## Background
A furniture supplier serves offices and home workers who sit at a desk for a full working day. It needs an office swivel chair with armrests and a reclining back. The chair travels in a carton, and the buyer puts it together with hex keys alone.

## Goals
- Seat height, unloaded, covers 460 to 550 mm. It is set while seated, with at most 70 N at the control.
- The back reclines by at least 15 degrees, and the angle between seat and back opens by at least 8 degrees. The back can be fixed upright and at one further angle or more.
- The recline's resistance adjusts to suit sitters of 60 to 140 kg.
- Each armrest adjusts in height over at least 60 mm, with at least 450 mm clear between the two.
- Support for the small of the back adjusts over at least 40 mm.
- The back does not trap heat over a long day.

## Constraints
- 30,000 chairs a year, at a factory cost of about €80 each.
- Sitters of up to 140 kg. The chair must not tip with that weight 60 mm behind the seat's front edge.
- Loads, after the office-chair standards: 560 N rearward on the back, 300 mm above the seat; 750 N down on an armrest, spread over its front 127 mm; 11.1 kN proof load down the column on the base.
- 100,000 full reclines.
- Mass of 15 kg at most, so that one person can carry it.
- The castors sweep a circle of no more than 800 mm.
- Spares are stocked already. The chair must take gas columns with a 50 mm tube below and a 28 mm cylinder above, both with tapers of 1:20 on diameter and a top button that needs up to 150 N. It must also take castors with 11 x 22 mm stems.

The designer's answer:

## What the loads come to
A 140 kg sitter weighs about 1,400 N. The back load acts 425 mm above the recline pivot, so the mechanism sees 560 N × 0.425 m = 238 Nm. An armrest load acts 110 mm outboard of its first seat bolts: 750 N × 0.11 m = 82 Nm, plus a twist when the hand is on the pad's front.

## The main choices

| Question | Chosen | Rejected, and why |
|---|---|---|
| Legs | five, castor stems at 305 mm radius | four: at the 800 mm limit their tipping line lies 226 mm from the column; five reach 228 mm with shorter legs |
| Base | moulded glass-filled nylon | die-cast aluminium: needs trimming and a finish, against the €80 aim |
| Recline | seat and back linked, at different rates | one rocking shell: the angle never opens; back hinged alone: the level seat lets the sitter slide forward |
| Back surface | stretched mesh | foam pad: traps heat |
| Arm height | notches and a latch | friction clamp: 750 N can make it slip |

## Keeping it upright
With the castors turned the worst way, the tipping line is 305 × cos 36° − 19 = 228 mm from the column. The front-edge load acts at about 234 mm. It tips with 1,400 N × 6 mm = 8 Nm, while the chair's own 158 N holds with 36 Nm. The castors sweep about 717 mm.

## Two angles from one pin
The back carrier turns about a pivot 49 mm behind the column. Its drive pin presses the rear of the seat plate down through a sliding acetal shoe. The plate pivots directly over the column. For 20 degrees of back, the seat tilts 9.3 degrees, and the shoe slides 13 mm.

The seat's front edge rises about 47 mm. A pivot near the knees would avoid that, but the housing would have to reach roughly twice as far forward, and mass is already short.

A sliding bar locks the back at 0, 10 or 20 degrees against teeth on the housing. Polyurethane buffers end the travel both ways. A guard closes the finger gap at the nose. Its lip also lands on the bridge under a sitter on the front edge, and passes about 1,400 × 234 / 105 = 3.1 kN into the housing.

## A short, stiff spring
The plate's nose pulls an M12 bolt up through a coil spring, 69 mm from the seat pivot. The wire is 9 mm, the mean diameter 42 mm and there are 3.75 active coils: 79,500 × 9⁴ / (8 × 42³ × 3.75) = 235 N/mm.

A knob changes the preload by 5 mm in nearly three turns. Referred to the back, the spring gives 19 to 56 Nm upright. At full recline it gives about 104 Nm at the loosest and 142 Nm at the tightest. I estimate that a 140 kg sitter asks for 54 and 132 Nm, so the heavy end has only 2 and 10 Nm to spare. That is too little to rest on an estimate, and heavy sitters must try it before release. A 60 kg sitter asks, in proportion, for 23 and 57 Nm and will not reach full recline without pushing. A softer spring would need more length under the seat and more turns of the knob. Nor can preload alone suit both ends: over the recline the torque should rise by 57 − 23 = 34 Nm for the light sitter and by 132 − 54 = 78 Nm for the heavy one. So the adjuster must also give the spring less leverage on the seat for light sitters, by a means that clears the column; the extra parts add mass and cost.

## Column and height control
A steel ring in the hub takes the lower taper's wedging off the nylon. The upper socket holds the cylinder over 56 mm, by a taper and a guide below it. It is welded to both housing and bridge.

The height lever's fulcrum lies 66 mm from the button and about 164 mm from the middle of the paddle's blade, so a 150 N button takes 150 × 66 / 164 = 60 N.

## A back that is mostly air
The mesh is cut 5% under size across and 2% up, then held by a barbed strip under hooks in the frame's groove. The frame is a ribbed channel. A 70 x 12 mm steel bracket joins it to the carrier. At the lower frame bolts the bracket bears 217 Nm on a net 52 x 12 mm section, or 174 MPa against a yield of 355. The lumbar pad slides 50 mm on the frame's side rails, held by wave washers.

## Arms that share their parts
Only the two arm supports are handed. Sleeve, latch and pad are the same on both sides, which saves three moulds. Eight notches 10 mm apart give 70 mm of travel. Crossed ribs under the support's neck bear the twist.

## Pieces, materials and processes

| Pieces | Material | Process and what it asks |
|---|---|---|
| Base | PA6-GF30 | moulded round the hub ring; legs open below, thin ribs |
| Back frame, arm parts, knob, paddles, lever bracket | PA6-GF30 | moulded; draft, even walls |
| Shrouds, under-shell, nose guard | PP | moulded |
| Lumbar pad; shoe; spring seat | PP-GF30; acetal; PA6 | moulded |
| Housing, bridge, carrier, seat plate | S355, 4 mm (plate 3 mm) | stamped and powder coated; holes clear of bends |
| Column socket, hub ring | S355 | turned; socket bore finished after welding |
| Back bracket | S355 bar | bent once, drilled, tapped |
| Height lever, lock bar | C45 | bent bar; stamped strip |
| Pivot pins | 23MnB4 | cold headed |
| Tension spring | silicon-chromium wire | coiled, ground, peened, preset |
| Lock and latch springs | spring steel | coiled |
| Spring cup | sintered steel | pressed; straight walls |
| Seat board | 12 mm plywood | routed |
| Cushion, cover, mesh | foam, fabric | foamed in a mould; cut and stretched |

At 30,000 a year the moulds and progressive dies are worth their price. Castors, gas lift, bronze bushes, buffers, thrust bearing, inserts and fasteners are bought.

## Order of assembly
1. Weld socket and bridge into the housing, finish the bore and coat.
2. Build the mechanism at the bench: carrier, lever, lock, seat plate, shoe, guard and spring set.
3. Build the seat, the back with its bracket, and the arms. Pack them with the mechanism, base and loose parts; the carton has still to be laid out.
4. The buyer pushes the castors into the base and drops on the lower shroud.
5. The buyer bolts mechanism and arms to the seat, and the back to the carrier. Every thread is captive in T-nuts or in the bracket.
6. Snap on the upper shroud, push in the gas lift, and lower the seat into the base. The first sitter seats the tapers.

## Check against the brief

| Target | Verdict |
|---|---|
| Seat 460 to 550 mm | met: 444 to 564 mm; short sitters may still want a footrest |
| Control under 70 N | met: 60 N |
| Recline, opening angle | met: 20 and 10.7 degrees, where 15 and 8 are asked |
| Fixed positions | met: three (0, 10 and 20 degrees), where two are asked |
| Resistance for 60 to 140 kg | missed: too stiff for light sitters at full recline; heavy end to be tried |
| Arms 60 mm, 450 mm clear | met: 70 and 506 mm |
| Lumbar 40 mm | met: 50 mm |
| Back that does not trap heat | open mesh; comfort to be tested |
| Hex keys alone | met: 4 and 5 mm |
| No tipping at the front edge | met: 8 against 36 Nm |
| Sitters of up to 140 kg | to be tested, above all on the front edge, where the guard's lip takes 3.1 kN |
| Back, 560 N | to be tested: the bracket holds by the sum above, but the frame may give some 80 mm at its top |
| Armrest, 750 N | to be tested: estimated 88 MPa at the front bolt, where the nylon bears about 110 |
| Base, 11.1 kN | to be tested: estimated strain 4%, where the nylon breaks at about 6% |
| 100,000 reclines | to be tested: the wire reaches about 850 MPa of some 880 to 920 allowed, and depends on the peening |
| Mass 15 kg | missed: 16.1 kg, and the new adjuster adds to it; a quarter off the thickness of the sheet parts, some 3.4 kg together, saves only 0.85 kg |
| Castor circle 800 mm | met: 717 mm |
| Standard columns and castors | castors met: holes 11 mm wide over their first 23 mm for the 11 x 22 mm stems; columns not yet shown: both sockets taper 1:20 at 50 and 28 mm, but the upper guide leaves a 28 mm cylinder only 0.05 mm, to be checked against the stocked columns' tolerance |
| €80 | not costed, which must be done before release; moulded base, stamped mechanism and shared arm parts serve it, the new adjuster's parts work against it |

The model that follows still has the old recline adjuster, and the chair can't be released until the new one is in it. The weight needs your answer before release too: may the chair weigh 16.1 kg plus the new adjuster, or is a lighter, dearer construction worth its price to you?

design.py (build123d, millimetres) builds the pieces and their assembly, and ends with product, the parts list, where each made piece names the folder of its shop programs. Its other words: bodies: what moves as one, the first standing still; joins: how the copies of a body hold; joints: a tree, each at 0 in the pose drawn; flexible: thin and springy; stops: copies that meet at the end of a range; loops: pins that close a linkage; followers: pushed along until they touch; springs: their two ends; order: each copy with the way it comes from, and how far; show: about six seconds of the product at work; along: threaded on before the wire is fixed; seat: steadied by a rider; carries: the load of its use; yearly: how many are made in a year; spec: the ratings, loads, sizes and flows of such a product. Part 1 of 3:

FILE: design.py
"""Mesh-back office swivel chair with a centre-pivot synchro mechanism. The sitter faces -y; the sitter's right is -x."""
import math
from functools import cache

from build123d import *


# ---- Base and castors. The base's origin is on the column's axis, level with its feet.
BASE_Z, LEGS, LEG_TURN = 68, 5, -95
STEM_CIRCLE, TIP_REACH, TIP_HALF, TIP_CORNER, CROTCH, LEG_SLOPE = 305, 321, 15.5, 13, 45, 7
LEG_TOP = [(35, 95), (215, 62), (325, 33)]
LEG_UNDER = [(45, 42), (190, 33), (286, 20)]
FOOT_FROM, BASE_WALL, FOOT_WALL, BASE_RIB, HUB_BOTTOM, HUB_TOP = 289, 4, 2.8, 1.8, 38, 95
LEG_RIBS = [52, 88, 124, 160, 194, 226, 256, 288]  # ends of the zigzag ribs
HUB_R, HUB_RIBS = 31, (-36, -23, 0, 23)  # ribs that tie each leg to the hub, in degrees from the leg
HOOP_R, HOOP_WALL = 50, 3.5  # outer wall of the hub, which ties the legs to each other
RING_D, RING_LENGTH, HUB_MOUTH = (54.8, 54), 36, 49  # steel ring moulded into the hub, wider at its foot so that it stays in, and the hole in the ledge under it
STEM_D, STEM_LENGTH = 11, 22  # standard 11 x 22 grip-ring castor stem
WHEEL_D, WHEEL_WIDTH, WHEEL_GAP, TRAIL = 60, 16, 17, 19
CASTOR_TURNS = [155, 250, 49, 28, 118]

# ---- Column: standard gas lift, 50 mm tube and 28 mm cylinder with 1:20 tapers
TUBE_D, CYLINDER_D, TAPER = 50, 28, 1 / 20
TUBE_BOTTOM, TUBE_SEAT, TUBE_TOP, LIFT = 33, 145, 253, (-78, 42)
TUBE_SINK = 0.8  # how far the sitter's weight wedges the taper into the hub ring
SHROUD_LOW, SHROUD_UP, SHROUD_TOP = (70, 67, 110), (57, 54, 146), 372  # lower and upper diameter, length
HUB_WELL = 58.5  # takes the upper shroud when the seat is down

# ---- Mechanism, as (y, z) from the column's axis and the housing's underside
MECH_Z, SHEET, PLATE_SHEET = 376, 4, 3  # both bend at a radius of one thickness
FOLD = 2 * SHEET
HOUSING_HALF, CARRIER_HALF, PLATE_HALF = 41.5, 48, 35
SEAT_PIVOT, BACK_PIVOT, DRIVE_PIN, BOLT_PIN = (0, 62), (49, 21), (91, 62), (-69, 62)
RECLINE, LOCK_ANGLES = 20, (0, 10, 20)
PIN_D, PIN_HOLE, PIN_PLAY, BUSH_D, CLIP = 11.9, 12.2, 1, 16, (10, 20, 1.2)
STOP_PIN, STOP_PIN_D, BUFFER, SHOE = (94, 16.2), 10, (10.5, 25, 25), (63.4, 24)
SOCKET_Z, SOCKET_STEPS, SOCKET_PLAY, BUTTON_TOP, BUTTON_STROKE = (-11, 21), (42, 39, 36), 0.2, 28, 5  # steps: under the floor, under the bridge, in it
SOCKET_BORE, SOCKET_LEAD, GROOVE_D, GROOVE_Z, GROOVE_WIDTH = CYLINDER_D - 0.04, (0.8, 1.4), 40.8, 4.1, 3
GUIDE_D, GUIDE_LENGTH, GUIDE_LEAD = CYLINDER_D + 0.05, 24, 0.8  # sleeve under the socket's taper, so that the cylinder is held over two diameters
HOUSING_FLOOR, CARRIER_FLOOR, STOP_EDGE = (-36, 66), (107, 234), 1.5 * STOP_PIN_D
TONGUE = [(36, 84, 4), (36, CARRIER_FLOOR[0], 2)]  # as (x, y): the carrier's floor reaches under the buffers, between the housing's lobes
HOUSING_TOP = [(101, 38, 8), (13, 74, 14), (-13, 74, 14), (-44, 44, 10), (-119, 44, 5), (-119, 25, 5)]
CARRIER_TOP = [(CARRIER_FLOOR[1], 20, 8), (170, 52, 30), (124, 54, 12), (104, 74, 14), (83, 74, 14), (34, 28, 16), (34, FOLD, 12)]
PLATE_LENGTH, PLATE_REACH, PLATE_Z = 240, 88, (44, 80)
PLATE_BOLTS = [(x, y) for x in (-75, 75) for y in (-100, 100)]
BRIDGE_HALF, BRIDGE_Z, BRIDGE_Y, BRIDGE_RAMP, BRIDGE_NOSE, BRIDGE_HOLE = HOUSING_HALF - SHEET - 0.15, 16, (-26, 32), 42, (46, 20, 100), 18.4
GUARD_SIDE, GUARD_WALL, GUARD_SCREW = [(-123.4, 19, 0), (-60, 28, 20), (-34, 48, 6), (-34, 75, 3), (-128.4, 76.5, 0)], 3, (0, -105)
GUARD_LIP = 1.8  # under the seat plate's nose; it lands on the bridge once the buffers have given a little
# Tension set, measured down the bolt from its pin
BOLT_D, BOLT_PITCH, BOLT_LEAN, BOLT_LENGTH, NUT_AF, NUT_HEIGHT, THIN_NUT = 12, 1.75, 6, 110, 18, 10.8, 6
BRIDGE_AT, SPRING_AT, CUP_AT, NUT_AT, END_PIN_AT, END_PIN = 29, 31, 99, 99, 105, (3, 16)
SPRING_D, SPRING_WIRE, SPRING_COILS, SPRING_FREE, TIGHTEN = 51, 9, 3.75, 75, 0.5
CUP_WALL, CUP_BORE, THRUST = 4, 26.6, (12.1, 26, 4)
KNOB_D, KNOB_HEIGHT, KNOB_WELL, KNOB_FLOOR, KNOB_FLUTES = 59, 63, 3, 3.5, 12
KNOB_SLOT = (49, 8, 7)  # across the knob's underside, for the end pin and the pliers that press it in
THRUST_AT = NUT_AT - NUT_HEIGHT - KNOB_FLOOR
CUP_TOP = THRUST_AT - THRUST[2] - CUP_WALL
KNOB_TURN = [round(travel / BOLT_PITCH * 360) for travel in (NUT_AT + END_PIN[0] / 2 - END_PIN_AT, TIGHTEN)]
# Height lever, as (x, z): it rocks on a cross pin in its bracket, and a slot in the housing's left wall stops it
LEVER_PLAY, LEVER_SWING, LEVER_RISE, PADDLE_AT, PADDLE_PIN, BARREL_D, CROSS_PIN = 2.5, 6, 9.5, (-98, 1), 5, 25, (4, 32)
ROD_D, ROD_HOLE, ROD_BEND, ROD_CRANK, ROD_TAIL = 10, 10.8, 15, (-55, -77), 108
ROD_Z, ROD_TIP, LEVER_SCREWS = BUTTON_TOP + LEVER_PLAY + ROD_D / 2, HOUSING_HALF + 2, [(-24, 26), (24, 26)]
BARREL, PADDLE_BORE, RIBS_FROM, RIB_PITCH, RIB_COUNT, PADDLE_REACH = (-6, 15), 10.2, 31, 6.3, 13, 154
# Lock bar: it rides in the back carrier, and is drawn pushed in, which frees the back
LOCK_AT, LOCK_THICK, LOCK_TRAVEL, LOCK_PLAY = (137, 38), 5, 7, 0.3
LOCK_WIDTH, LOCK_WIDE, LOCK_NOTCH, LOCK_PEG = 22, 36, 7, 6
LOCK_BEND, LOCK_RADIUS, LOCK_DROP, LOCK_LEG, LOCK_RISE = -63, 7.5, 52, 56, 8
LOCK_GRIP, LOCK_KEYS, KEY_D, LOCK_REACH = (12, 60), (25, 46), 6, 88  # along its tail
LOCK_SPRING = dict(wire=0.8, outer=10, active_coils=9, free_length=45, fitted_length=22)
DETENT_AT, DETENT_BALL, DETENT_HOLE, DETENT_STROKE, PLUNGER_SIZE = (0, 9), 4.5, 3.5, 1.5, (10, 35)
LOCK_STOP = (SHEET - CARRIER_HALF + LOCK_TRAVEL + 3.55, 9)
BRACKET_FROM, BRACKET_BOLTS = 158, [(-25, 170), (25, 170), (0, 218)]

# ---- Seat; its origin is the board's underside on the column's axis
SEAT_Z, BOARD, CLOTH = MECH_Z + PLATE_Z[1], 12, 1
SEAT_HALF = [(0, -298, 1100), (217, -269, 66), (232, -60, 1500), (222, 130, 80), (0, 153, 1200)]
SEAT_MIDDLE, COVER_TURN = -72, 20
CUSHION = [(1, 1, BOARD), (1.02, 1.02, 40), (0.99, 0.91, 61), (0.87, 0.62, 65), (0.4, 0.25, 65)]  # its dome: share of the board's width and depth, height
SHELL_WALL, SHELL_DEPTH, SHELL_ROOM = 3, 8, 5
SHELL_SCREWS = [(x * side, y) for x, y in ((165, -230), (185, -90), (150, 95)) for side in (-1, 1)]
TNUT_D, SCREW_D, SCREW_PILOT = 7.5, 4.2, 3.4

# ---- Arms; the origin is the foot of the post, +x toward the seat
ARM_AT, ARM_LEAN, PAD_PITCH = (294, 13, 471), 6, 4
ARM_SEAT = SEAT_Z - ARM_AT[2]
ARM_NECK = ARM_SEAT - 2.2  # clears the cover's turned edge
ARM_TOP = [(-20, 6, 0), (12, 6, 0), (54, ARM_NECK, 30), (88, ARM_NECK, 0), (90, ARM_SEAT, 0), (175, ARM_SEAT, 0)]
ARM_UNDER = [(-20, -17, 0), (-13, -26, 6), (60, -46, 60), (100, -48, 60), (175, -36, 0)]
ARM_PLAN = [(-15.5, 18.5, 3), (0, 21.5, 8), (30, 21.5, 26), (88, 38.5, 30), (168, 39.5, 10)]
ARM_BOLTS, ARM_FLOOR, ARM_RIB, ARM_LANE, BOLT_LANE = [(110, -24.5), (110, 29.5), (152, 2.5)], 4.4, 3.5, 3.3, 14.6
ARM_BRACES, ARM_BRACE = [(8, 55), (38, 55), (62, 90), (100, 90), (120, 90)], 3.2  # ribs across the neck, as (x, angle); the slanted ones cross in pairs
SLEEVE, SLEEVE_CREST, SLEEVE_WALL, SLEEVE_DRAFT, SLEEVE_LENGTH, FLANGE, PAD_SCREW = (34, 36), 4, 2.8, 0.55, 216, (44, 78, 4.4), 31
POST_INSET, POST_WALL, POST_WAIST, POST_LENGTH = SLEEVE_WALL + 0.2, 4.8, -3, 190
BUTTON, BUTTON_FACE, BUTTON_Z, NOTCHES, NOTCH_PITCH, NOTCH = (8.4, 16), 21.7, 97, 8, 10, (19, 5)
LATCH_X, LATCH_THICK, LATCH_PIN, LATCH_SPAN, LATCH_LUG, LATCH_SPRING_Z, LATCH_SWING = 7.9, 4, 4.4, 50, 22.5, 198, 1.7
LATCH_HALF, LATCH_SHOULDER, LATCH_TOOTH, LATCH_RIB = 10.5, 16.5, 3, 4
LATCH_Z, ARM_TRAVEL = SLEEVE_LENGTH + LATCH_PIN / 2, (NOTCHES - 1) * NOTCH_PITCH
LATCH_SPRING = dict(wire=1, outer=8, active_coils=6, free_length=28, fitted_length=21.9)
PAD_WALL, PAD_LAND, PAD_SINK, PAD_AHEAD, PAD_RIB = 3, 1.2, 3, 17, 1.8
PAD_RINGS = [(6, 82, 208, 15), (22, 75, 201, 12), (20, 72, 186, 15), (28, 62, 120, 16), (28, 10, 24, 4)]  # its dome: height, width, length, corner

# ---- Back; its origin is the lumbar knee, level with the side edges
BACK_AT, BACK_LEAN, BACK_TUCK, BACK_SAG, BACK_HALF = (0, 70, 652), 18, 24, 35, 245
BACK_OUTER = [(0, -256, 300), (228, -197, 20), (249, 5, 350), (233, 397, 24), (0, 409, 2500)]
BACK_INNER = [(0, -159, 2500), (188, -155, 25), (204, 0, 300), (194, 361, 6), (0, 368, 2500)]
# The frame's section: (edge it is set off from, how far, depth at the top, depth from the knee down)
FRAME_SECTION = [(0, 0, 9, 9), (0, 0.16, 21, 21), (0, 1.6, 23.6, 23.6), (0, 7.4, 23.9, 23.9), (0, 7.7, 25, 37), (0, 16, 28, 50), (1, 14, 28, 50), (1, 0.4, 23, 29), (1, 0, 9, 9),
                 (1, 4.3, 9, 9), (1, 4.55, 19.6, 27.5), (1, 15.6, 23.8, 45.7), (0, 17.6, 23.8, 45.7), (0, 11.7, 23.4, 36), (0, 11.3, 1, 1),
                 (0, 7.88, 1, 1), (0, 7.6, 21.3, 21.3), (0, 3.2, 21, 21), (0, 3, 9, 9)]  # channel and groove
FRAME_MIDWALL = [(0, 10, 24, 36), (0, 17.3, 26, 47.6), (1, 15.2, 26, 47.6), (1, 2.5, 21.5, 28)]
# Ribs in the frame's channel, from (x, z) on the outer wall to the inner one; they cross in pairs from the mount round the corner
FRAME_RIBS = [(39.5, -234, 39.5, -160), (52, -231, 89, -159), (93, -222, 47, -160), (100, -220, 131, -158), (137, -210, 96, -159), (144, -208, 163, -157),
              (175, -200, 137, -158), (185, -199, 189, -145), (212, -191, 169, -159), (221, -168, 193, -131)]
FRAME_RIB = 2
HOOK_PITCH, HOOK_WIDTH, HOOK_DEPTH, HOOK_TIP = 70, 12, 13, 3.9  # hooks hold the mesh's strip in the groove
MESH_EDGE, MESH_SKIRT, MESH_STRETCH = 6.6, 20, (0.05, 0.02)  # stretch across and up
MOUNT_Y, MOUNT, MOUNT_Z, MOUNT_FLOOR, INSERT = 190, (84, 68), -202, 4.2, (12, 16, 20)  # insert: diameter, length, flange
MOUNT_BOLTS = [(x, MOUNT_Z + z) for x in (-19.5, 19.5) for z in (-15.5, 15.5)]
BRACKET, BRACKET_BEND = (70, 12), 25
LUMBAR_HALF, LUMBAR_SPAN, LUMBAR_WALL, LUMBAR_SLOTS, SLOT = 170, (-44, 48), 3.2, (-17, 6, 29), (298, 3.5)  # along its track
TRACK_X, TRACK_Z, TRACK_DEPTH, TRACK_THICK, LUMBAR_TRAVEL = 215, 20, 36, 4.2, 50
STUD_D, STUD_PITCH, WAVE, TRACK_WASHER = 8, 18, (8.4, 14, 1), (5.3, 15, 1.2)


def tan(degrees):
    return math.tan(math.radians(degrees))


def polar(length, degrees):
    return Vector(length, 0).rotate(Axis.Z, degrees)


def symmetric(half):
    """A whole outline from its corners on +x."""
    return [*half, *((-x, y, r) for x, y, r in half[::-1] if x)]


def oblong(width, length, radius=0, at=(0, 0)):
    return [(at[0] + i * width / 2, at[1] + j * length / 2, radius) for i, j in ((1, -1), (1, 1), (-1, 1), (-1, -1))]


def edges_of(corners, inset=0):
    """Lines and arcs round anticlockwise corners (x, y, radius), set in by inset."""
    runs = []
    for before, (x, y, radius), after in zip([corners[-1], *corners], corners, [*corners[1:], corners[0]]):
        into, out = Vector(x - before[0], y - before[1]).normalized(), Vector(after[0] - x, after[1] - y).normalized()
        turn = math.atan2(into.cross(out).Z, into.dot(out))
        corner = Vector(x, y) + Vector(0, 0, 1).cross(into + out) * (inset / (1 + into.dot(out)))
        reach = (radius - inset * math.copysign(1, turn)) * abs(math.tan(turn / 2)) if radius else 0
        runs.append((corner - into * reach, into, corner + out * reach, radius))
    edges = []
    for (start, into, end, radius), following in zip(runs, [*runs[1:], runs[0]]):
        edges += [Edge.make_tangent_arc(start, into, end)] if radius else []
        edges.append(Edge.make_line(end, following[0]))
    return edges


def outline(corners, inset=0):
    return Face(Wire(edges_of(corners, inset)))


def drafted(corners, start, end, draft=0, inset=0, plane=Plane.XY):
    """An outline extruded from start to end along the plane's normal, narrowing by the draft."""
    wires = [Wire(edges_of(corners, inset + abs(z - start) * tan(draft))).moved(Location(plane.offset(z))) for z in (start, end)]
    return Solid.make_loft(wires, ruled=True)


def dome(rings):
    """A smooth body from the first ring (corners, inset, height) to the last; those between pull its skin toward them."""
    def poles(edge, z):
        half = math.radians((edge % 0).get_angle(edge % 1)) / 2 if edge.geom_type == GeomType.CIRCLE else 0
        apex = edge @ 0 + (edge % 0) * ((edge @ 1 - edge @ 0).length / 2 / math.cos(half))
        return [p + Vector(0, 0, z) for p in (edge @ 0, apex, edge @ 1)], [1, math.cos(half), 1]
    nets = zip(*([poles(edge, z) for edge in edges_of(corners, inset)] for corners, inset, z in rings))
    caps = [outline(corners, inset).moved(Pos(0, 0, z)) for corners, inset, z in (rings[0], rings[-1])]
    return Solid(Shell([*(Face.make_bezier_surface(*map(list, zip(*net))) for net in nets), *caps])).fix()


def turned(points):
    """A profile of (radius, z) or (radius, z, corner radius), revolved about z."""
    return Solid.revolve(Plane.XZ * outline([(*p, 0)[:3] for p in points]), 360, Axis.Z)


def pin(diameter, start, end, at=(0, 0), plane=Plane.XY):
    return Solid.make_cylinder(diameter / 2, end - start, Plane(plane.from_local_coords((*at, start)), plane.x_dir, plane.z_dir))


def hexagon(across_flats):
    return [(*tuple(polar(across_flats / math.sqrt(3), a))[:2], 0) for a in range(0, 360, 60)]


# ================================================================ Base, castors and column
def leg_band(drop=0, lift=0):
    """The ring that the legs are cut from: under their arched top, over their underside and feet."""
    with BuildPart() as band:
        with BuildSketch(Plane.XZ):
            with BuildLine():
                top, under = [(r, z - drop) for r, z in LEG_TOP], [(r, z + lift) for r, z in LEG_UNDER]
                ThreePointArc(*top)
                Polyline(top[0], (0, top[0][1]), (0, under[0][1]), under[0])
                ThreePointArc(*under)
                Polyline(under[2], (FOOT_FROM, lift), (top[2][0], lift), top[2])
            make_face()
        revolve(axis=Axis.Z)
    return band.part


def star(reach, corner):
    half = leg_half(reach)
    leg = [(polar(CROTCH, -180 / LEGS), 14), (Vector(reach, -half), corner), (Vector(reach, half), corner)]
    return [(*tuple(p.rotate(Axis.Z, (k + 0.5) * 360 / LEGS))[:2], r) for k in range(LEGS) for p, r in leg]


def leg_half(reach):
    root = polar(CROTCH, 180 / LEGS)
    return root.Y + (TIP_HALF - root.Y) * (reach - root.X) / (TIP_REACH - root.X)


def leg_room(wall):
    return drafted(star(STEM_CIRCLE, 0), 0, HUB_TOP - 1, LEG_SLOPE, wall) & leg_band(wall, -5) & Solid.make_cone(FOOT_FROM + 0.2, FOOT_FROM - 1, HUB_TOP)


def foot_room(wall):
    return (drafted(star(TIP_REACH, TIP_CORNER), 0, 45, LEG_SLOPE, wall) & leg_band(1.3 * wall, -5)) - Solid.make_cone(FOOT_FROM + wall, FOOT_FROM + wall + 0.5, 45)


LEG_PLACES = [Rot(0, 0, (k + 0.5) * 360 / LEGS) for k in range(LEGS)]


def make_base():
    seat = TUBE_SEAT - BASE_Z
    spokes = [Rot(0, 0, angle) * drafted(oblong(24, BASE_RIB, at=(HOOP_R - 12, 0)), HUB_BOTTOM, HUB_TOP, -0.5) for angle in HUB_RIBS]
    with BuildPart() as room:  # channels under the legs, less the ribs, the hoop and the hub
        add(leg_room(BASE_WALL))
        ribs = list(spokes)
        for k, (a, b) in enumerate(zip(LEG_RIBS, LEG_RIBS[1:])):
            way = Vector(b - a, (-1) ** k * (leg_half(a) + leg_half(b) - 12))
            ribs.append(Pos((a + b) / 2, 0) * Rot(0, 0, math.degrees(math.atan2(way.Y, way.X))) * drafted(oblong(way.length + 4, BASE_RIB), 15, HUB_TOP, -0.5))
        add([place * rib for place in LEG_PLACES for rib in ribs], mode=Mode.SUBTRACT)
        inner, outer = HOOP_R - HOOP_WALL / 2, HOOP_R + HOOP_WALL / 2
        add(turned([(inner, HUB_BOTTOM), (outer, HUB_BOTTOM), (outer + 0.5, HUB_TOP), (inner - 0.5, HUB_TOP)]), mode=Mode.SUBTRACT)
        add(turned([(0, 30), (HUB_R, 30), (HUB_R + 0.4, seat - 3.6), (32.7, seat - 3.4), (32.9, HUB_TOP), (0, HUB_TOP)]), mode=Mode.SUBTRACT)
    with BuildPart() as feet:  # pockets round each castor's socket, less the four ribs that tie it to the walls
        add(foot_room(FOOT_WALL))
        boss = [Solid.make_cone(7.8, 8.25, 45), drafted(oblong(34, BASE_RIB), 0, 45, -0.55), drafted(oblong(BASE_RIB, 34), 0, 45, -0.55)]
        add([place * Pos(STEM_CIRCLE, 0) * part for place in LEG_PLACES for part in boss], mode=Mode.SUBTRACT)
    with BuildPart() as base:
        add(drafted(star(TIP_REACH, TIP_CORNER), 0, HUB_TOP + 1, LEG_SLOPE))
        add(leg_band(), mode=Mode.INTERSECT)
        fillet(max(base.faces().filter_by(lambda f: f.normal_at().Z > 0.5), key=lambda f: f.area).outer_wire().edges(), 4)
        add([room.part, feet.part], mode=Mode.SUBTRACT)
        add(turned([(0, HUB_BOTTOM), (HUB_R, HUB_BOTTOM), (HUB_R + 0.1, HUB_BOTTOM + 6), (0, HUB_BOTTOM + 6)]))  # foot of the hub
        slope = Solid.make_cone(HUB_R, CROTCH + 1, 4.5, Plane.XY.offset(HUB_BOTTOM))
        add([place * (spoke & slope) for place in LEG_PLACES for spoke in spokes])  # its ribs run down to that foot
        add(turned([(0, HUB_TOP - 1), (33.05, HUB_TOP - 1), (32.95, HUB_TOP + 6, 0.5), (0, HUB_TOP + 6)]))  # spigot for the shroud
        ledge, (low, high) = seat - RING_LENGTH, (d / 2 for d in RING_D)
        add(turned([(0, 30), (HUB_MOUTH / 2, 30), (HUB_MOUTH / 2, ledge), (low, ledge), (high, seat), (HUB_WELL / 2, seat), (HUB_WELL / 2 + 0.4, 110), (0, 110)]), mode=Mode.SUBTRACT)
        socket = turned([(0, 0), (STEM_D / 2 + 0.5, 0), (STEM_D / 2, 0.8), (STEM_D / 2, STEM_LENGTH + 1), (STEM_D / 2 - 0.2, 35), (0, 35)])
        add([place * Pos(STEM_CIRCLE, 0) * socket for place in LEG_PLACES], mode=Mode.SUBTRACT)
    return base.part


def make_hub_ring():
    """Takes the wedge of the gas lift's 50 mm 1:20 taper off the nylon."""
    with BuildPart() as ring:
        add(turned([((TUBE_D - RING_LENGTH * TAPER) / 2, 0), (RING_D[0] / 2, 0), (RING_D[1] / 2, RING_LENGTH), (TUBE_D / 2, RING_LENGTH)]))
    return ring.part


def make_castor_stem():
    with BuildPart() as stem:
        add(turned([(0, -26), (4, -26), (4, -1.5), (7, -1.5), (7, 0), (STEM_D / 2, 0), (STEM_D / 2, STEM_LENGTH, 2), (0, STEM_LENGTH)]))
        add(pin(STEM_D + 0.08, STEM_LENGTH - 7, STEM_LENGTH - 4))  # grip ring, as squeezed in the socket
    return stem.part

def make_castor_body():
    """The origin is on the floor under the stem; the axle trails toward +x."""
    with BuildPart() as body:
        with BuildSketch(Plane.XZ):
            with Locations((TRAIL, WHEEL_D / 2)):
                Circle(WHEEL_D / 2 - 1.5)
            Rectangle(200, 42, mode=Mode.SUBTRACT)
            add(outline(oblong(19, 36, 3, at=(0, 44))))
        extrude(amount=WHEEL_GAP / 2 - 1, both=True)
        add(pin(20, WHEEL_D + 0.5, BASE_Z - 1.6))
        add([pin(8.1, BASE_Z - 26.1, BASE_Z), pin(8.1, -20, 20, (TRAIL, WHEEL_D / 2), Plane.XZ)], mode=Mode.SUBTRACT)
    return body.part

def make_castor_wheels():
    """Both wheels on their axle, about z."""
    inner, outer, r = WHEEL_GAP / 2, WHEEL_GAP / 2 + WHEEL_WIDTH, WHEEL_D / 2
    half = [(4, inner - 0.9), (8, inner - 0.9), (8, inner + 5), (r - 4, inner + 5), (r - 4, inner), (r, inner, 2), (r, outer, 4.5),
            (r - 5.5, outer), (r - 5.5, outer - 1), (r - 6.3, outer - 1), (r - 6.3, outer + 0.6, 1), (0, outer + 0.6)]
    with BuildPart() as wheels:
        add(turned([*((p[0], -p[1], *p[2:]) for p in half[::-1]), *half]))
    return wheels.part


def make_lift_tube():
    shoulder = TUBE_SEAT - TUBE_SINK
    bottom = TUBE_D / 2 - (shoulder - TUBE_BOTTOM) * TAPER / 2
    with BuildPart() as tube:
        add(turned([(0, TUBE_BOTTOM), (bottom, TUBE_BOTTOM, 3), (TUBE_D / 2, shoulder), (TUBE_D / 2, TUBE_TOP, 2), (0, TUBE_TOP)]))
        add(pin(CYLINDER_D + 0.1, TUBE_BOTTOM + 20, TUBE_TOP), mode=Mode.SUBTRACT)
    return tube.part


def make_lift_cylinder():
    r, low = CYLINDER_D / 2, TUBE_BOTTOM + 20 - LIFT[0] - MECH_Z
    with BuildPart() as cylinder:
        add(turned([(0, low), (r, low), (r, SOCKET_Z[0]), (r - (SOCKET_Z[1] - SOCKET_Z[0]) * TAPER / 2, SOCKET_Z[1], 1), (0, SOCKET_Z[1])]))
        add(pin(8.1, BUTTON_TOP - 20 - BUTTON_STROKE, SOCKET_Z[1]), mode=Mode.SUBTRACT)
    return cylinder.part


def make_lift_button():
    with BuildPart() as button:
        add(turned([(0, -20), (4, -20), (4, 0, 2), (0, 0)]))
    return button.part


def make_lower_shroud():
    """Stands on the hub, round its spigot."""
    low, high, length = SHROUD_LOW
    with BuildPart() as shroud:
        add(turned([(low / 2 - 1.6, 0), (low / 2, 0), (high / 2, length, 1.2), (high / 2 - 2, length)]))
    return shroud.part


def make_upper_shroud():
    """Hangs by a lip that snaps into the column socket's groove."""
    low, high, length = SHROUD_UP
    lip = SOCKET_STEPS[0] / 2 - 0.4
    with BuildPart() as shroud:
        add(turned([(low / 2 - 1.6, -length), (low / 2, -length), (high / 2, 0, 2), (lip + 0.5, 0), (lip, -0.9), (lip, -2.8), (lip + 1.5, -2.8), (lip + 2.5, -1.8), (high / 2 - 1.6, -1.8, 0.6)]))
    return shroud.part


# ================================================================ Mechanism
def about_back_pivot(point, degrees):
    """Where a point of the carrier lies when the back is reclined so far."""
    return tuple(Vector(*BACK_PIVOT) + (Vector(*point) - Vector(*BACK_PIVOT)).rotate(Axis.Z, -degrees))[:2]


def lock_slot(width):
    """The opening in the carrier for so wide a part of the lock bar."""
    return oblong(width + 2 * LOCK_PLAY, LOCK_THICK + 2 * LOCK_PLAY, LOCK_PLAY, (LOCK_AT[0] + (width - LOCK_WIDTH) / 2, LOCK_AT[1]))


def lock_teeth():
    """The housing's rear edge. The lock bar lies over its two teeth, between them or under them, so the buffers alone place it at each end."""
    under, over = (LOCK_AT[1] + side * (LOCK_THICK / 2 + LOCK_PLAY) for side in (-1, 1))
    root = LOCK_AT[0] - LOCK_WIDTH / 2 - 2 * LOCK_PLAY
    reach = math.dist((root + LOCK_NOTCH, under), BACK_PIVOT)
    tip = lambda z: BACK_PIVOT[0] + math.sqrt(reach ** 2 - (z - BACK_PIVOT[1]) ** 2)
    gap = [(tip(under), under, 1), (root, under, 0.4), (root, over, 0.4), (tip(over), over, 1)]
    teeth = [(*about_back_pivot((y, z), angle), r) for angle in LOCK_ANGLES[::-1] for y, z, r in gap][2:-2]
    return [(root, FOLD, 1), *teeth, (root - 0.5, HOUSING_TOP[0][1], 1)]


def stop_lobe():
    """The housing's lower edge swells round the stop pin."""
    y, tip = STOP_PIN[0], STOP_PIN[1] - STOP_EDGE * math.sqrt(2)
    return [(y - FOLD + tip, FOLD, SHEET), (y, tip, STOP_EDGE), (y + FOLD - tip, FOLD, SHEET)]


def rod_path():
    """The height lever's centre line, as (x, z) from its tip, over the button, to the tail in the paddle."""
    x, z = PADDLE_AT
    return [Vector(ROD_TIP, ROD_Z), Vector(ROD_CRANK[0], ROD_Z), Vector(ROD_CRANK[1], z - (ROD_CRANK[1] - x) * tan(LEVER_RISE)), Vector(x, z) + polar(ROD_TAIL, 180 - LEVER_RISE)]


def rod_slot(x, spare):
    """The opening for the height lever in the wall that ends at x."""
    dip = (x - FULCRUM[0]) * tan(LEVER_SWING)
    return oblong(ROD_HOLE, ROD_D + dip + 2 * spare, ROD_D / 2, at=(0, ROD_Z - dip / 2))


FULCRUM = tuple((rod_path()[1] + rod_path()[2]) / 2)[:2]
DRIVE_SLIP = math.dist(about_back_pivot(DRIVE_PIN, RECLINE), SEAT_PIVOT) - math.dist(DRIVE_PIN, SEAT_PIVOT)
BOLT = Pos(0, *BOLT_PIN) * Rot(-BOLT_LEAN, 0, 0)
HOUSING_WALL = [*((y, FOLD, 0) for y in HOUSING_FLOOR), *stop_lobe(), *lock_teeth(), *HOUSING_TOP]  # should the buffers be overloaded, the drive pin lands on its top edge
CARRIER_WALL = [*((y, FOLD, 0) for y in CARRIER_FLOOR), *CARRIER_TOP]

# Punched openings as (place, diameter) or as corners: in the floor, in both walls, and in one wall alone
HOUSING_HOLES = dict(floor=[((0, 0), SOCKET_STEPS[1] + SOCKET_PLAY)], walls=[(SEAT_PIVOT, PIN_HOLE)], right=[rod_slot(SHEET - HOUSING_HALF, 0.6)], left=[rod_slot(HOUSING_HALF, 0.08)])
CARRIER_HOLES = dict(floor=[(at, 9) for at in BRACKET_BOLTS], walls=[(BACK_PIVOT, PIN_HOLE), (DRIVE_PIN, PIN_HOLE)], right=[lock_slot(LOCK_WIDE)], left=[lock_slot(LOCK_WIDTH)])
# The drive pin rides on its shoe, clear of this slot's ends and lower edge; the upper edge only keeps the two together
DRIVE_SLOT = oblong(DRIVE_SLIP + PIN_D + 4, PIN_HOLE + 0.6, PIN_D / 2, at=(DRIVE_PIN[0] + DRIVE_SLIP / 2, DRIVE_PIN[1] - 0.3))
PLATE_HOLES = dict(floor=[oblong(BOLT_D + 3, 28, 4, at=(0, BOLT_PIN[0] - 2)), oblong(40, 90, 12, at=(0, 18))], walls=[(BOLT_PIN, PIN_HOLE), DRIVE_SLOT], right=[], left=[])


def pierced(holes, floor_z=0):
    """The punches through a channel's floor and walls."""
    spans = dict(floor=(floor_z - 1, floor_z + SHEET + 1, Plane.XY), walls=(-60, 60, Plane.YZ), right=(-60, 0, Plane.YZ), left=(0, 60, Plane.YZ))
    return [pin(hole[1], start, end, hole[0], plane) if len(hole) == 2 else drafted(hole, start, end, plane=plane)
            for where, (start, end, plane) in spans.items() for hole in holes[where]]


def channel(half, floor, wall, holes, tongue=()):
    """A floor with two walls folded up from it."""
    with BuildPart() as part:
        with BuildSketch(Plane.XZ.offset(-floor[0])):
            with Locations((0, 2 * FOLD)):
                RectangleRounded(2 * half, 4 * FOLD, FOLD)
                RectangleRounded(2 * half - 2 * SHEET, 4 * FOLD - 2 * SHEET, SHEET, mode=Mode.SUBTRACT)
            Rectangle(2 * half, FOLD, align=(Align.CENTER, Align.MIN), mode=Mode.INTERSECT)
        extrude(amount=floor[0] - floor[1])
        add([drafted(wall, x, x + SHEET, plane=Plane.YZ) for x in (-half, half - SHEET)])
        if tongue:
            add(drafted(symmetric([*tongue, *((half - FOLD, y, 0) for y in floor)]), 0, SHEET))
        add(pierced(holes), mode=Mode.SUBTRACT)
    return part.part


def bent_bar(path, radius, width, thickness, plane):
    """A flat bar bent along a centre line that lies in the plane."""
    with BuildPart() as bar:
        with BuildLine(plane) as line:
            FilletPolyline(*((p.X, p.Y) for p in path), radius=radius)
        start, end = (plane.from_local_coords(p) for p in path[:2])
        with BuildSketch(Plane(start, x_dir=plane.z_dir, z_dir=end - start)):
            Rectangle(width, thickness)
        sweep(path=line.line)
    return bar.part


def make_housing():
    with BuildPart() as housing:
        add(channel(HOUSING_HALF, HOUSING_FLOOR, HOUSING_WALL, HOUSING_HOLES))
        add([pin(d, -60, 60, at, Plane.YZ) for d, at in ((BUSH_D, BACK_PIVOT), (STOP_PIN_D, STOP_PIN))], mode=Mode.SUBTRACT)  # H7 for the bushes and the stop pin
        add([pin(4, -HOUSING_HALF, 0, at, Plane.YZ) for at in LEVER_SCREWS], mode=Mode.SUBTRACT)  # M4
    return housing.part


def make_back_carrier():
    with BuildPart() as carrier:
        add(channel(CARRIER_HALF, CARRIER_FLOOR, CARRIER_WALL, CARRIER_HOLES, TONGUE))
        add(pin(PLUNGER_SIZE[0], -1, SHEET + 1, (DETENT_AT[0], LOCK_AT[0] + DETENT_AT[1])), mode=Mode.SUBTRACT)  # M10 for the detent
    return carrier.part


def make_seat_plate():
    (low, top), t = PLATE_Z, PLATE_SHEET
    hat = symmetric([(PLATE_HALF, low, 2 * t), (PLATE_HALF, top - t, t), (PLATE_REACH, top - t, 0), (PLATE_REACH, top, 0), (PLATE_HALF - t, top, 2 * t), (PLATE_HALF - t, low + t, t)])
    with BuildPart() as plate:
        add(drafted(hat, -PLATE_LENGTH / 2, PLATE_LENGTH / 2, plane=Plane.XZ))
        add(drafted(oblong(2 * PLATE_REACH, PLATE_LENGTH, 12), 0, top), mode=Mode.INTERSECT)
        add([*pierced(PLATE_HOLES, low), *(pin(7, low, top, at) for at in PLATE_BOLTS)], mode=Mode.SUBTRACT)
        add(pin(BUSH_D, -60, 60, SEAT_PIVOT, Plane.YZ), mode=Mode.SUBTRACT)  # H7 for the bushes
        add(pin(4, low, low + t, GUARD_SCREW), mode=Mode.SUBTRACT)  # M4
    return plate.part


PLATE_FLOOR = PLATE_Z[0] + PLATE_SHEET


def shoe_slot(turn, start, end):
    """Half of the shoe's bore, open upward and then turned about the pin."""
    r = PIN_D / 2 + 0.1
    return Pos(0, 0, DRIVE_PIN[1] - PLATE_FLOOR) * Rot(turn, 0, 0) * drafted(symmetric([(r - 0.1, -r, r - 0.05), (r + 0.3, 4 * r, 0)]), start, end, plane=Plane.YZ)


def make_drive_shoe():
    """Eight ribs cradle the drive pin and one strap spans it. Its sole, where the origin is, slides greased in the seat plate's channel."""
    (width, length), height = SHOE, DRIVE_PIN[1] - PLATE_FLOOR
    top = height + PIN_D / 2 + 3
    with BuildPart() as shoe:
        add([drafted(oblong(3, length, at=(i * (width / 2 - 1.2 - 7.5 * k), 0)), 2, height + 1, 0.6) for i in (-1, 1) for k in range(4)])
        add(drafted(oblong(2.9, length), 2, top, 0.6))
        add(drafted(symmetric([(length / 2 - 0.6, 2, 0), (length / 2 - 3, top, 8)]), -width, width, plane=Plane.YZ), mode=Mode.INTERSECT)
        add([drafted(oblong(width + 1, length), PLATE_SHEET, 0, 1), *(drafted(oblong(22, 2.4, at=(i * (width / 2 - 12.5), 0)), 2, height - PIN_D / 2 - 1.5, 0.6) for i in (-1, 1))])
        add(drafted(symmetric([(width / 2, 0, PLATE_SHEET), (width / 2 - 0.3, top + 1, 0)]), -length, length, plane=Plane.XZ), mode=Mode.INTERSECT)
        add([shoe_slot(0, -width, -3), shoe_slot(0, 3, width), shoe_slot(180, -2, 2)], mode=Mode.SUBTRACT)
    return shoe.part


def guard_front(inset):
    """All that lies behind the nose guard's leaning front."""
    (y0, z0, _), (y1, z1, _) = GUARD_SIDE[0], GUARD_SIDE[-1]
    return drafted([(2 * y0 - y1, 2 * z0 - z1, 0), (100, -100, 0), (100, 200, 0), (2 * y1 - y0, 2 * z1 - z0, 0)], -100, 100, inset=inset, plane=Plane.YZ)


def make_nose_guard():
    """Hangs on the seat plate's nose and overlaps the housing at every tilt, so that no finger gets between them. Its lip bears a sitter on the seat's front edge."""
    inner, front, rear = HOUSING_HALF + 1.2, -GUARD_SIDE[-1][0], -GUARD_SIDE[2][0]
    with BuildPart() as guard:
        add(drafted(oblong(2 * inner + 7, 200), front + 1, rear - 1, 0.55, plane=Plane.XZ))
        add(drafted(GUARD_SIDE, -60, 60, plane=Plane.YZ), mode=Mode.INTERSECT)
        add(drafted(oblong(2 * inner, 200), front, rear - 1, -0.55, plane=Plane.XZ) & guard_front(GUARD_WALL), mode=Mode.SUBTRACT)
        tongue = oblong(2 * PLATE_HALF - 4 * PLATE_SHEET, GUARD_WALL + 0.2, at=(0, PLATE_FLOOR + GUARD_WALL / 2 + 0.05))
        add(drafted(tongue, front - 2.5, -GUARD_SCREW[1] - 7, 0.5, plane=Plane.XZ) & guard_front(1))
        lip = oblong(2 * PLATE_HALF - 4 * PLATE_SHEET, GUARD_LIP, at=(0, PLATE_Z[0] - GUARD_LIP / 2))
        add(drafted(lip, front - 2.5, 2.5 - GUARD_SCREW[1], 0.5, plane=Plane.XZ) & guard_front(1))
        add(pin(4.5, PLATE_Z[0], PLATE_Z[1], GUARD_SCREW), mode=Mode.SUBTRACT)
    return guard.part


BRIDGE_SEAT = Vector(*BOLT_PIN) + polar(BRIDGE_AT - SHEET / 2, 270 - BOLT_LEAN)


def bridge_path():
    """The bridge's centre line, as (y, z): from its rear edge over the socket, up to the spring's seat, and down a nose that closes the housing's front."""
    knee, ramp, slope = Vector(BRIDGE_Y[0], BRIDGE_Z), polar(1, 180 - BRIDGE_RAMP), polar(1, 180 - BOLT_LEAN)
    crest, nose = knee + ramp * ((BRIDGE_SEAT - knee).cross(slope).Z / ramp.cross(slope).Z), BRIDGE_SEAT + slope * BRIDGE_NOSE[0]
    return [Vector(BRIDGE_Y[1], BRIDGE_Z), knee, crest, nose, nose + polar(BRIDGE_NOSE[1], 180 - BOLT_LEAN + BRIDGE_NOSE[2])]


def make_bridge():
    with BuildPart() as bridge:
        add(bent_bar(bridge_path(), 1.5 * SHEET, 2 * BRIDGE_HALF, SHEET, Plane.YZ))
        add([pin(SOCKET_STEPS[2] + SOCKET_PLAY, 0, 25), BOLT * pin(BRIDGE_HOLE, -40, -10)], mode=Mode.SUBTRACT)
    return bridge.part


SOCKET_FOOT = SOCKET_Z[0] - GUIDE_LENGTH
SOCKET_LENGTH, TAPER_START = SOCKET_Z[1] - SOCKET_FOOT, GUIDE_LENGTH - (GUIDE_D - SOCKET_BORE) / TAPER


def socket_bore(height):
    """Its diameter so far above the mouth."""
    return GUIDE_D - max(height - TAPER_START, 0) * TAPER


def make_column_socket():
    """Its bore, finished after welding, is a guide for the gas lift's cylinder and then its 28 mm 1:20 taper. One shoulder carries the housing's floor, the other the bridge."""
    floor, bridge = -SOCKET_FOOT, BRIDGE_Z - SHEET / 2 - SOCKET_FOOT
    collar, waist, neck = (d / 2 for d in SOCKET_STEPS)
    with BuildPart() as socket:
        add(turned([(GUIDE_D / 2 + GUIDE_LEAD, 0), (neck, 0), (neck, GUIDE_LENGTH), (collar - SOCKET_LEAD[0], GUIDE_LENGTH), (collar, GUIDE_LENGTH + SOCKET_LEAD[1]),
                    (collar, floor), (waist, floor), (waist, bridge), (neck, bridge), (neck, SOCKET_LENGTH), *((socket_bore(z) / 2, z) for z in (SOCKET_LENGTH, TAPER_START, GUIDE_LEAD))]))
        with Locations((0, 0, GUIDE_LENGTH + GROOVE_Z)):
            add(make_washer(GROOVE_D, 2 * collar + 1, GROOVE_WIDTH), mode=Mode.SUBTRACT)
    return socket.part


def pivot_profile(half, grooved=True):
    """A headed pin through walls 2 x half apart outside, with the groove of a DIN 6799 10 clip."""
    r, grip, groove, width = PIN_D / 2, 2 * half + PIN_PLAY, CLIP[0] / 2, CLIP[2] + 0.05
    slot = [(r, -grip - width), (groove, -grip - width), (groove, -grip), (r, -grip)] if grooved else []
    return [(0, -grip - 4), (r - 0.7, -grip - 4), (r, -grip - 3.3), *slot, (r, 0), (8.5, 0), (8.5, 2.7), (7.7, 3.5), (0, 3.5)]


def make_pivot(half):
    with BuildPart() as pivot:
        add(turned(pivot_profile(half)))
    return pivot.part


def make_bush():
    """ISO 4379 F 12 x 16 x 10."""
    with BuildPart() as bush:
        add(turned([(6, -8), (BUSH_D / 2 - 0.3, -8), (BUSH_D / 2 + 0.02, -7.4), (BUSH_D / 2 + 0.02, 0), (10, 0), (10, 2), (6, 2)]))
    return bush.part


def make_eye_bolt():
    """DIN 444, with the split-pin hole of DIN 962 form S."""
    with BuildPart() as bolt:
        add([pin(25, -7, 7, plane=Plane.YZ), pin(BOLT_D, -BOLT_LENGTH, -8)])
        add([pin(PIN_D + 0.1, -7, 7, plane=Plane.YZ), pin(END_PIN[0], -7, 7, (0, -END_PIN_AT), Plane.YZ)], mode=Mode.SUBTRACT)
    return bolt.part


def make_spring_seat():
    """Lies under the bridge, centres the spring and guides the bolt."""
    floor, rim, spigot = BRIDGE_AT - SPRING_AT, SPRING_D / 2 - 1, SPRING_D / 2 - SPRING_WIRE - 0.4
    with BuildPart() as seat:
        add(turned([(BOLT_D / 2 + 0.8, floor), (spigot - 2.2, floor), (spigot - 2, floor - 6), (spigot - 0.3, floor - 6), (spigot, floor), (rim, floor), (rim, 0),
                    (BRIDGE_HOLE / 2 - 0.15, 0), (BRIDGE_HOLE / 2 - 0.25, SHEET), (BOLT_D / 2 + 0.9, SHEET)]))
    return seat.part


def make_spring(outer, wire, length):
    with BuildPart() as spring:
        add(pin(outer, 0, length))
        add(pin(outer - 2 * wire, 0, length), mode=Mode.SUBTRACT)
    return spring.part


def make_spring_cup():
    """The spring stands on its flange; the thrust bearing and the knob's nut lie up inside it. Its origin is the flange's top."""
    top, hole, bore, outside = CUP_AT - CUP_TOP, BOLT_D / 2 + 0.4, CUP_BORE / 2, SPRING_D / 2 - SPRING_WIRE - 0.3
    with BuildPart() as cup:
        add(turned([(bore, -CUP_WALL), (SPRING_D / 2, -CUP_WALL), (SPRING_D / 2, 0), (outside, 0, 0.6), (outside, top), (hole, top), (hole, top - CUP_WALL), (bore, top - CUP_WALL)]))
    return cup.part


KNOB_SEAT = BOLT_LENGTH - NUT_AT + NUT_HEIGHT


def knob_slot():
    length, width, depth = KNOB_SLOT
    return drafted(oblong(length, width, 2), 0, depth, 4)


def make_tension_knob():
    """Its hub lies between the thrust bearing and an ISO 4032 M12 nut, which it turns by a hexagon socket."""
    r, flare, floor, hub, top = KNOB_D / 2, 1.5, KNOB_WELL + 3, CUP_BORE / 2 - 0.5, KNOB_SEAT + KNOB_FLOOR
    with BuildPart() as knob:
        add(turned([(BOLT_D / 2 + 0.6, KNOB_WELL), (r - 4, KNOB_WELL), (r - 3.7, 0), (r - 2.4, 0), (r, 4), (r + flare, KNOB_HEIGHT), (r + flare - 3.6, KNOB_HEIGHT),
                    (r - 3.3, floor), (hub, floor), (hub - 0.2, top), (BOLT_D / 2 + 0.6, top)]))
        with PolarLocations(r + 2.2, KNOB_FLUTES, 180 / KNOB_FLUTES):
            add(Rot(0, 1.5, 0) * pin(7.5, -1, KNOB_HEIGHT + 1), mode=Mode.SUBTRACT)
        seat = hexagon(NUT_AF - 0.06)
        add([drafted(seat, KNOB_SEAT, KNOB_SEAT - 2.8), drafted(seat, KNOB_SEAT - 2.8, 0, -0.6), knob_slot()], mode=Mode.SUBTRACT)
    return knob.part


def make_height_lever():
    with BuildPart() as lever:
        with BuildLine(Plane.XZ) as path:
            FilletPolyline(*((p.X, p.Y) for p in rod_path()), radius=ROD_BEND)
        with BuildSketch(Plane((ROD_TIP, 0, ROD_Z), z_dir=(-1, 0, 0))):
            Circle(ROD_D / 2)
        sweep(path=path.line)
        add([pin(d, -ROD_D, ROD_D, at, Plane.XZ) for d, at in ((PADDLE_PIN, PADDLE_AT), (CROSS_PIN[0], FULCRUM))], mode=Mode.SUBTRACT)
    return lever.part


BOX_SECTION, BOX_END, COLLAR_END = oblong(34.6, 61, 15, at=(0, ROD_Z - 20.5)), -84, -89
BOX_RELIEF = [(-HOUSING_HALF, FOLD, 0), (-51, -3, 0), (-58, -30, 0), (-30, -30, 0), (-30, FOLD, 0)]


def fulcrum_hole():
    return pin(CROSS_PIN[0] + 0.2, -40, 40, FULCRUM, Plane.XZ)


def make_lever_bracket():
    """A cup on the housing's right wall. It bears the height lever's cross pin, covers its crank, and keeps that upright by a slot in its collar."""
    z = PADDLE_AT[1]
    along = Pos(0, 0, z) * Rot(0, 90, 0)
    with BuildPart() as bracket:
        add(drafted(BOX_SECTION, -HOUSING_HALF, BOX_END, 1, plane=Plane.YZ))
        add(drafted(oblong(60, 18, 7, at=(0, LEVER_SCREWS[0][1])), -HOUSING_HALF, -HOUSING_HALF - 4, 1, plane=Plane.YZ))
        add(along * turned([(0, COLLAR_END), (15.8, COLLAR_END, 1.5), (16, BOX_END), (0, BOX_END)]))
        add(drafted(BOX_SECTION, -HOUSING_HALF, BOX_END + 3, 1, 3, Plane.YZ), mode=Mode.SUBTRACT)
        add(along * turned([(0, COLLAR_END + 3), (12.6, COLLAR_END + 3), (13, BOX_END + 4), (0, BOX_END + 4)]), mode=Mode.SUBTRACT)
        add(drafted(oblong(ROD_D + 0.6, 18, 5, at=(0, z + 1)), BOX_END, COLLAR_END - 1, plane=Plane.YZ), mode=Mode.SUBTRACT)
        add([fulcrum_hole(), drafted(BOX_RELIEF, -40, 40, plane=Plane.XZ), *(pin(4.5, -50, -30, at, Plane.YZ) for at in LEVER_SCREWS)], mode=Mode.SUBTRACT)
    return bracket.part

def blade(start, neck, reach, width):
    """A paddle's flat blade along x, with rounded edges."""
    with BuildPart() as part:
        add(drafted([(start, -neck / 2, 2.5), (reach - 24, -width / 2, 20), (reach, -width / 2 + 3, 12), (reach, width / 2 - 3, 12), (reach - 24, width / 2, 20), (start, neck / 2, 2.5)], -2, 2))
        fillet([e for f in part.faces().filter_by(Plane.XY) for e in f.edges()], 1.8)
    return part.part


def paddle_core():
    """The hollow of the barrel and of the shank."""
    start, end = BARREL
    return Rot(0, 90, 0) * turned([(0, start), (9.7, start), (9.4, end - 3), (5.7, end - 3), (4.9, end - 1.5), (3.9, ROD_TAIL + 5), (0.6, ROD_TAIL + 9), (0, ROD_TAIL + 9)])

def paddle_moulding():
    """Along x from the pin in its barrel."""
    end = RIBS_FROM + RIB_COUNT * RIB_PITCH
    with BuildPart() as paddle:
        with BuildSketch():
            with BuildLine():
                Polyline((RIBS_FROM, 7), (RIBS_FROM, 8.3), (BARREL[1], 8.3), (BARREL[1], 0), (end + 9, 0), (end + 9, 1.5), (end + 4, 5.4), (end, 7))
                for k in range(RIB_COUNT):
                    ThreePointArc((RIBS_FROM + k * RIB_PITCH, 7), (RIBS_FROM + (k + 0.5) * RIB_PITCH, 8.3), (RIBS_FROM + (k + 1) * RIB_PITCH, 7))
            make_face()
        revolve(axis=Axis.X)
        add(Rot(0, 90, 0) * turned([(0, BARREL[0]), (BARREL_D / 2, BARREL[0]), (BARREL_D / 2, BARREL[1], 1.5), (0, BARREL[1])]))
        add(blade(end + 1, 16, PADDLE_REACH, 34))
        add(paddle_core(), mode=Mode.SUBTRACT)
    return paddle.part


def make_height_paddle():
    """Drilled for the rod, which runs the length of the shank, and for the pin that holds it there."""
    r, end = PADDLE_BORE / 2, ROD_TAIL + 1
    with BuildPart() as paddle:
        add(paddle_moulding())
        add(Rot(0, 90, 0) * turned([(0, 0), (r, 0), (r, end), (0, end + r * tan(31))]), mode=Mode.SUBTRACT)
        add(pin(PADDLE_PIN + 0.1, -BARREL_D, BARREL_D, plane=Plane.XZ), mode=Mode.SUBTRACT)
    return paddle.part


PEG_AT = (CARRIER_HALF - SHEET - LOCK_SPRING["fitted_length"], LOCK_WIDTH / 2 + 1.5 * LOCK_PEG)


def lock_outline(tail):
    """The lock bar in plan. Pushed in, two notches let the housing's teeth pass, and the spring's peg meets the carrier's left wall."""
    half, rear, tip, (root, peg) = LOCK_WIDTH / 2, LOCK_WIDE - LOCK_WIDTH / 2, CARRIER_HALF + LOCK_TRAVEL, PEG_AT
    notch = lambda x: [(x, -half, 0.5), (x, LOCK_NOTCH - half, 0.5), (x + LOCK_TRAVEL, LOCK_NOTCH - half, 0.5), (x + LOCK_TRAVEL, -half, 0.5)]
    near, far, end = peg - LOCK_PEG / 2, peg + LOCK_PEG / 2, CARRIER_HALF - SHEET
    return [(tail, -half, 3), *notch(-HOUSING_HALF - 0.8), *notch(HOUSING_HALF - SHEET - 0.8), (tip, -half, 2), (tip, half, 2),
            (root, half, 1), (root, near, 0.3), (end, near, 2), (end, far, 2), (root, far, 0.3), (root, rear, 1),
            (-CARRIER_HALF - 4, rear, 3), (-CARRIER_HALF - 6, half, 3), (tail, half, 3)]


def lock_path():
    """Its centre line, as (x, z) from the tip to the tail in the paddle."""
    bend = Vector(LOCK_BEND, LOCK_AT[1])
    dip = bend + polar(LOCK_LEG, 180 + LOCK_DROP)
    return [Vector(CARRIER_HALF + LOCK_TRAVEL, LOCK_AT[1]), bend, dip, dip + polar(LOCK_GRIP[1], 180 - LOCK_RISE)]


LOCK_TAIL = Pos(lock_path()[2].X, 0, lock_path()[2].Y) * Rot(0, 0, 180) * Rot(0, -LOCK_RISE, 0)
DETENT_HOLES = [(DETENT_AT[0] + x, DETENT_AT[1]) for x in (0, LOCK_TRAVEL)]


def tang(grow=0):
    start, end = LOCK_GRIP
    half = LOCK_WIDTH / 2 + grow
    return [(start, -half, 0), (end + grow, -half, 3 + grow), (end + grow, half, 3 + grow), (start, half, 0)]


def make_lock_bar():
    with BuildPart() as bar:
        add(bent_bar(lock_path(), LOCK_RADIUS + LOCK_THICK / 2, 2 * LOCK_WIDE, LOCK_THICK, Plane.XZ))
        add(drafted(lock_outline((LOCK_TAIL * Pos(LOCK_GRIP[0] + 6, 0)).position.X), -20, 50) + LOCK_TAIL * drafted(tang(), -5, 5), mode=Mode.INTERSECT)
        add([LOCK_TAIL * pin(KEY_D, -5, 5, (x, 0)) for x in LOCK_KEYS], mode=Mode.SUBTRACT)
        add([*(pin(DETENT_HOLE, 0, 50, at) for at in DETENT_HOLES), pin(4, 0, 50, LOCK_STOP)], mode=Mode.SUBTRACT)  # the last is tapped M4
    return bar.part


def make_lock_paddle():
    """Moulded over the lock bar's tail and through its two holes; along x from the last bend."""
    skin = LOCK_THICK / 2 + 2
    with BuildPart() as paddle:
        add([drafted(tang(3), 0, side * skin, 5) for side in (-1, 1)])
        fillet([e for f in paddle.faces().filter_by(Plane.XY) for e in f.edges() if e.center().X > LOCK_GRIP[0] + 1], 2)
        add(blade(LOCK_GRIP[0] + 3, LOCK_WIDTH + 4, LOCK_REACH, 42))
        add(LOCK_TAIL.inverse() * make_lock_bar(), mode=Mode.SUBTRACT)
    return paddle.part


LOCK_UNDER = LOCK_AT[1] - LOCK_THICK / 2
BALL_Z, PLUNGER_Z = LOCK_UNDER - math.sqrt(DETENT_BALL ** 2 - DETENT_HOLE ** 2) / 2, (LOCK_UNDER - 0.5 - PLUNGER_SIZE[1], LOCK_UNDER - 0.5)


def make_plunger():
    with BuildPart() as body:
        add(pin(PLUNGER_SIZE[0], *PLUNGER_Z))
        add(pin(DETENT_BALL + 0.1, BALL_Z - DETENT_BALL / 2 - DETENT_STROKE, LOCK_UNDER), mode=Mode.SUBTRACT)
        add(drafted(oblong(1.2, 11), PLUNGER_Z[0], PLUNGER_Z[0] + 1.2), mode=Mode.SUBTRACT)
    return body.part


def make_ball():
    with BuildPart() as ball:
        Sphere(DETENT_BALL / 2)
    return ball.part


# ================================================================ Seat
SEAT = symmetric(SEAT_HALF)
ARM_HOLES = [(side * (x - ARM_AT[0]), ARM_AT[1] + y) for side in (1, -1) for x, y in ARM_BOLTS]
TNUTS = PLATE_BOLTS + ARM_HOLES


def make_seat_board():
    with BuildPart() as board:
        with BuildSketch():
            add(outline(SEAT))
            with Locations(*TNUTS):
                Circle(TNUT_D / 2, mode=Mode.SUBTRACT)
        extrude(amount=BOARD)
        with Locations(*SHELL_SCREWS):
            Cylinder(1.25, BOARD, align=(Align.CENTER, Align.CENTER, Align.MIN), mode=Mode.SUBTRACT)
    return board.part


@cache
def crown(grow):
    """The cushion, grown all round: it swells over the rim and closes in a low dome."""
    scaled = lambda wide, deep: [(x * wide, SEAT_MIDDLE + (y - SEAT_MIDDLE) * deep, r * deep * deep / wide) for x, y, r in SEAT]
    spread = [(1, 0), (1.1, 0.3), (0.4, 1.1), (0, 1), (0, 1)]
    return dome([(scaled(wide, deep), -grow * out, z + grow * up) for (wide, deep, z), (out, up) in zip(CUSHION, spread)])


def upholstery(grow):
    """Board and cushion as one, grown all round."""
    return crown(grow).fuse(drafted(SEAT, -grow, BOARD, inset=-grow))


def make_cushion():
    with BuildPart() as cushion:
        add(crown(0))
    return cushion.part


def make_cover():
    """Drawn over cushion and board, turned under and stapled."""
    with BuildPart() as cover:
        add(upholstery(CLOTH))
        add(upholstery(0), mode=Mode.SUBTRACT)
        add(drafted(SEAT, -2 * CLOTH, 1, inset=COVER_TURN), mode=Mode.SUBTRACT)
    return cover.part


def tray(wall):
    with BuildPart() as part:
        with BuildSketch(Plane.XY.offset(BOARD + wall)):
            add(outline(SEAT, wall - SHELL_ROOM))
        extrude(amount=-BOARD - SHELL_DEPTH, taper=1)
        fillet(part.faces().sort_by(Axis.Z)[0].edges(), 9 - wall)
    return part.part


def arm_windows():
    """They notch the shell's rim, so that the arms' necks keep their depth."""
    side = [(ARM_AT[0] - x, y, r) for x, y, r in ((45, 30, 0), (85, 43, 20), (171, 43, 8))]
    window = [*side, *((x, -y, r) for x, y, r in side[::-1])]
    return [Pos(0, ARM_AT[1] + 2) * Rot(0, 0, turn) * drafted(window, -1.5, -10, -2) for turn in (0, 180)]
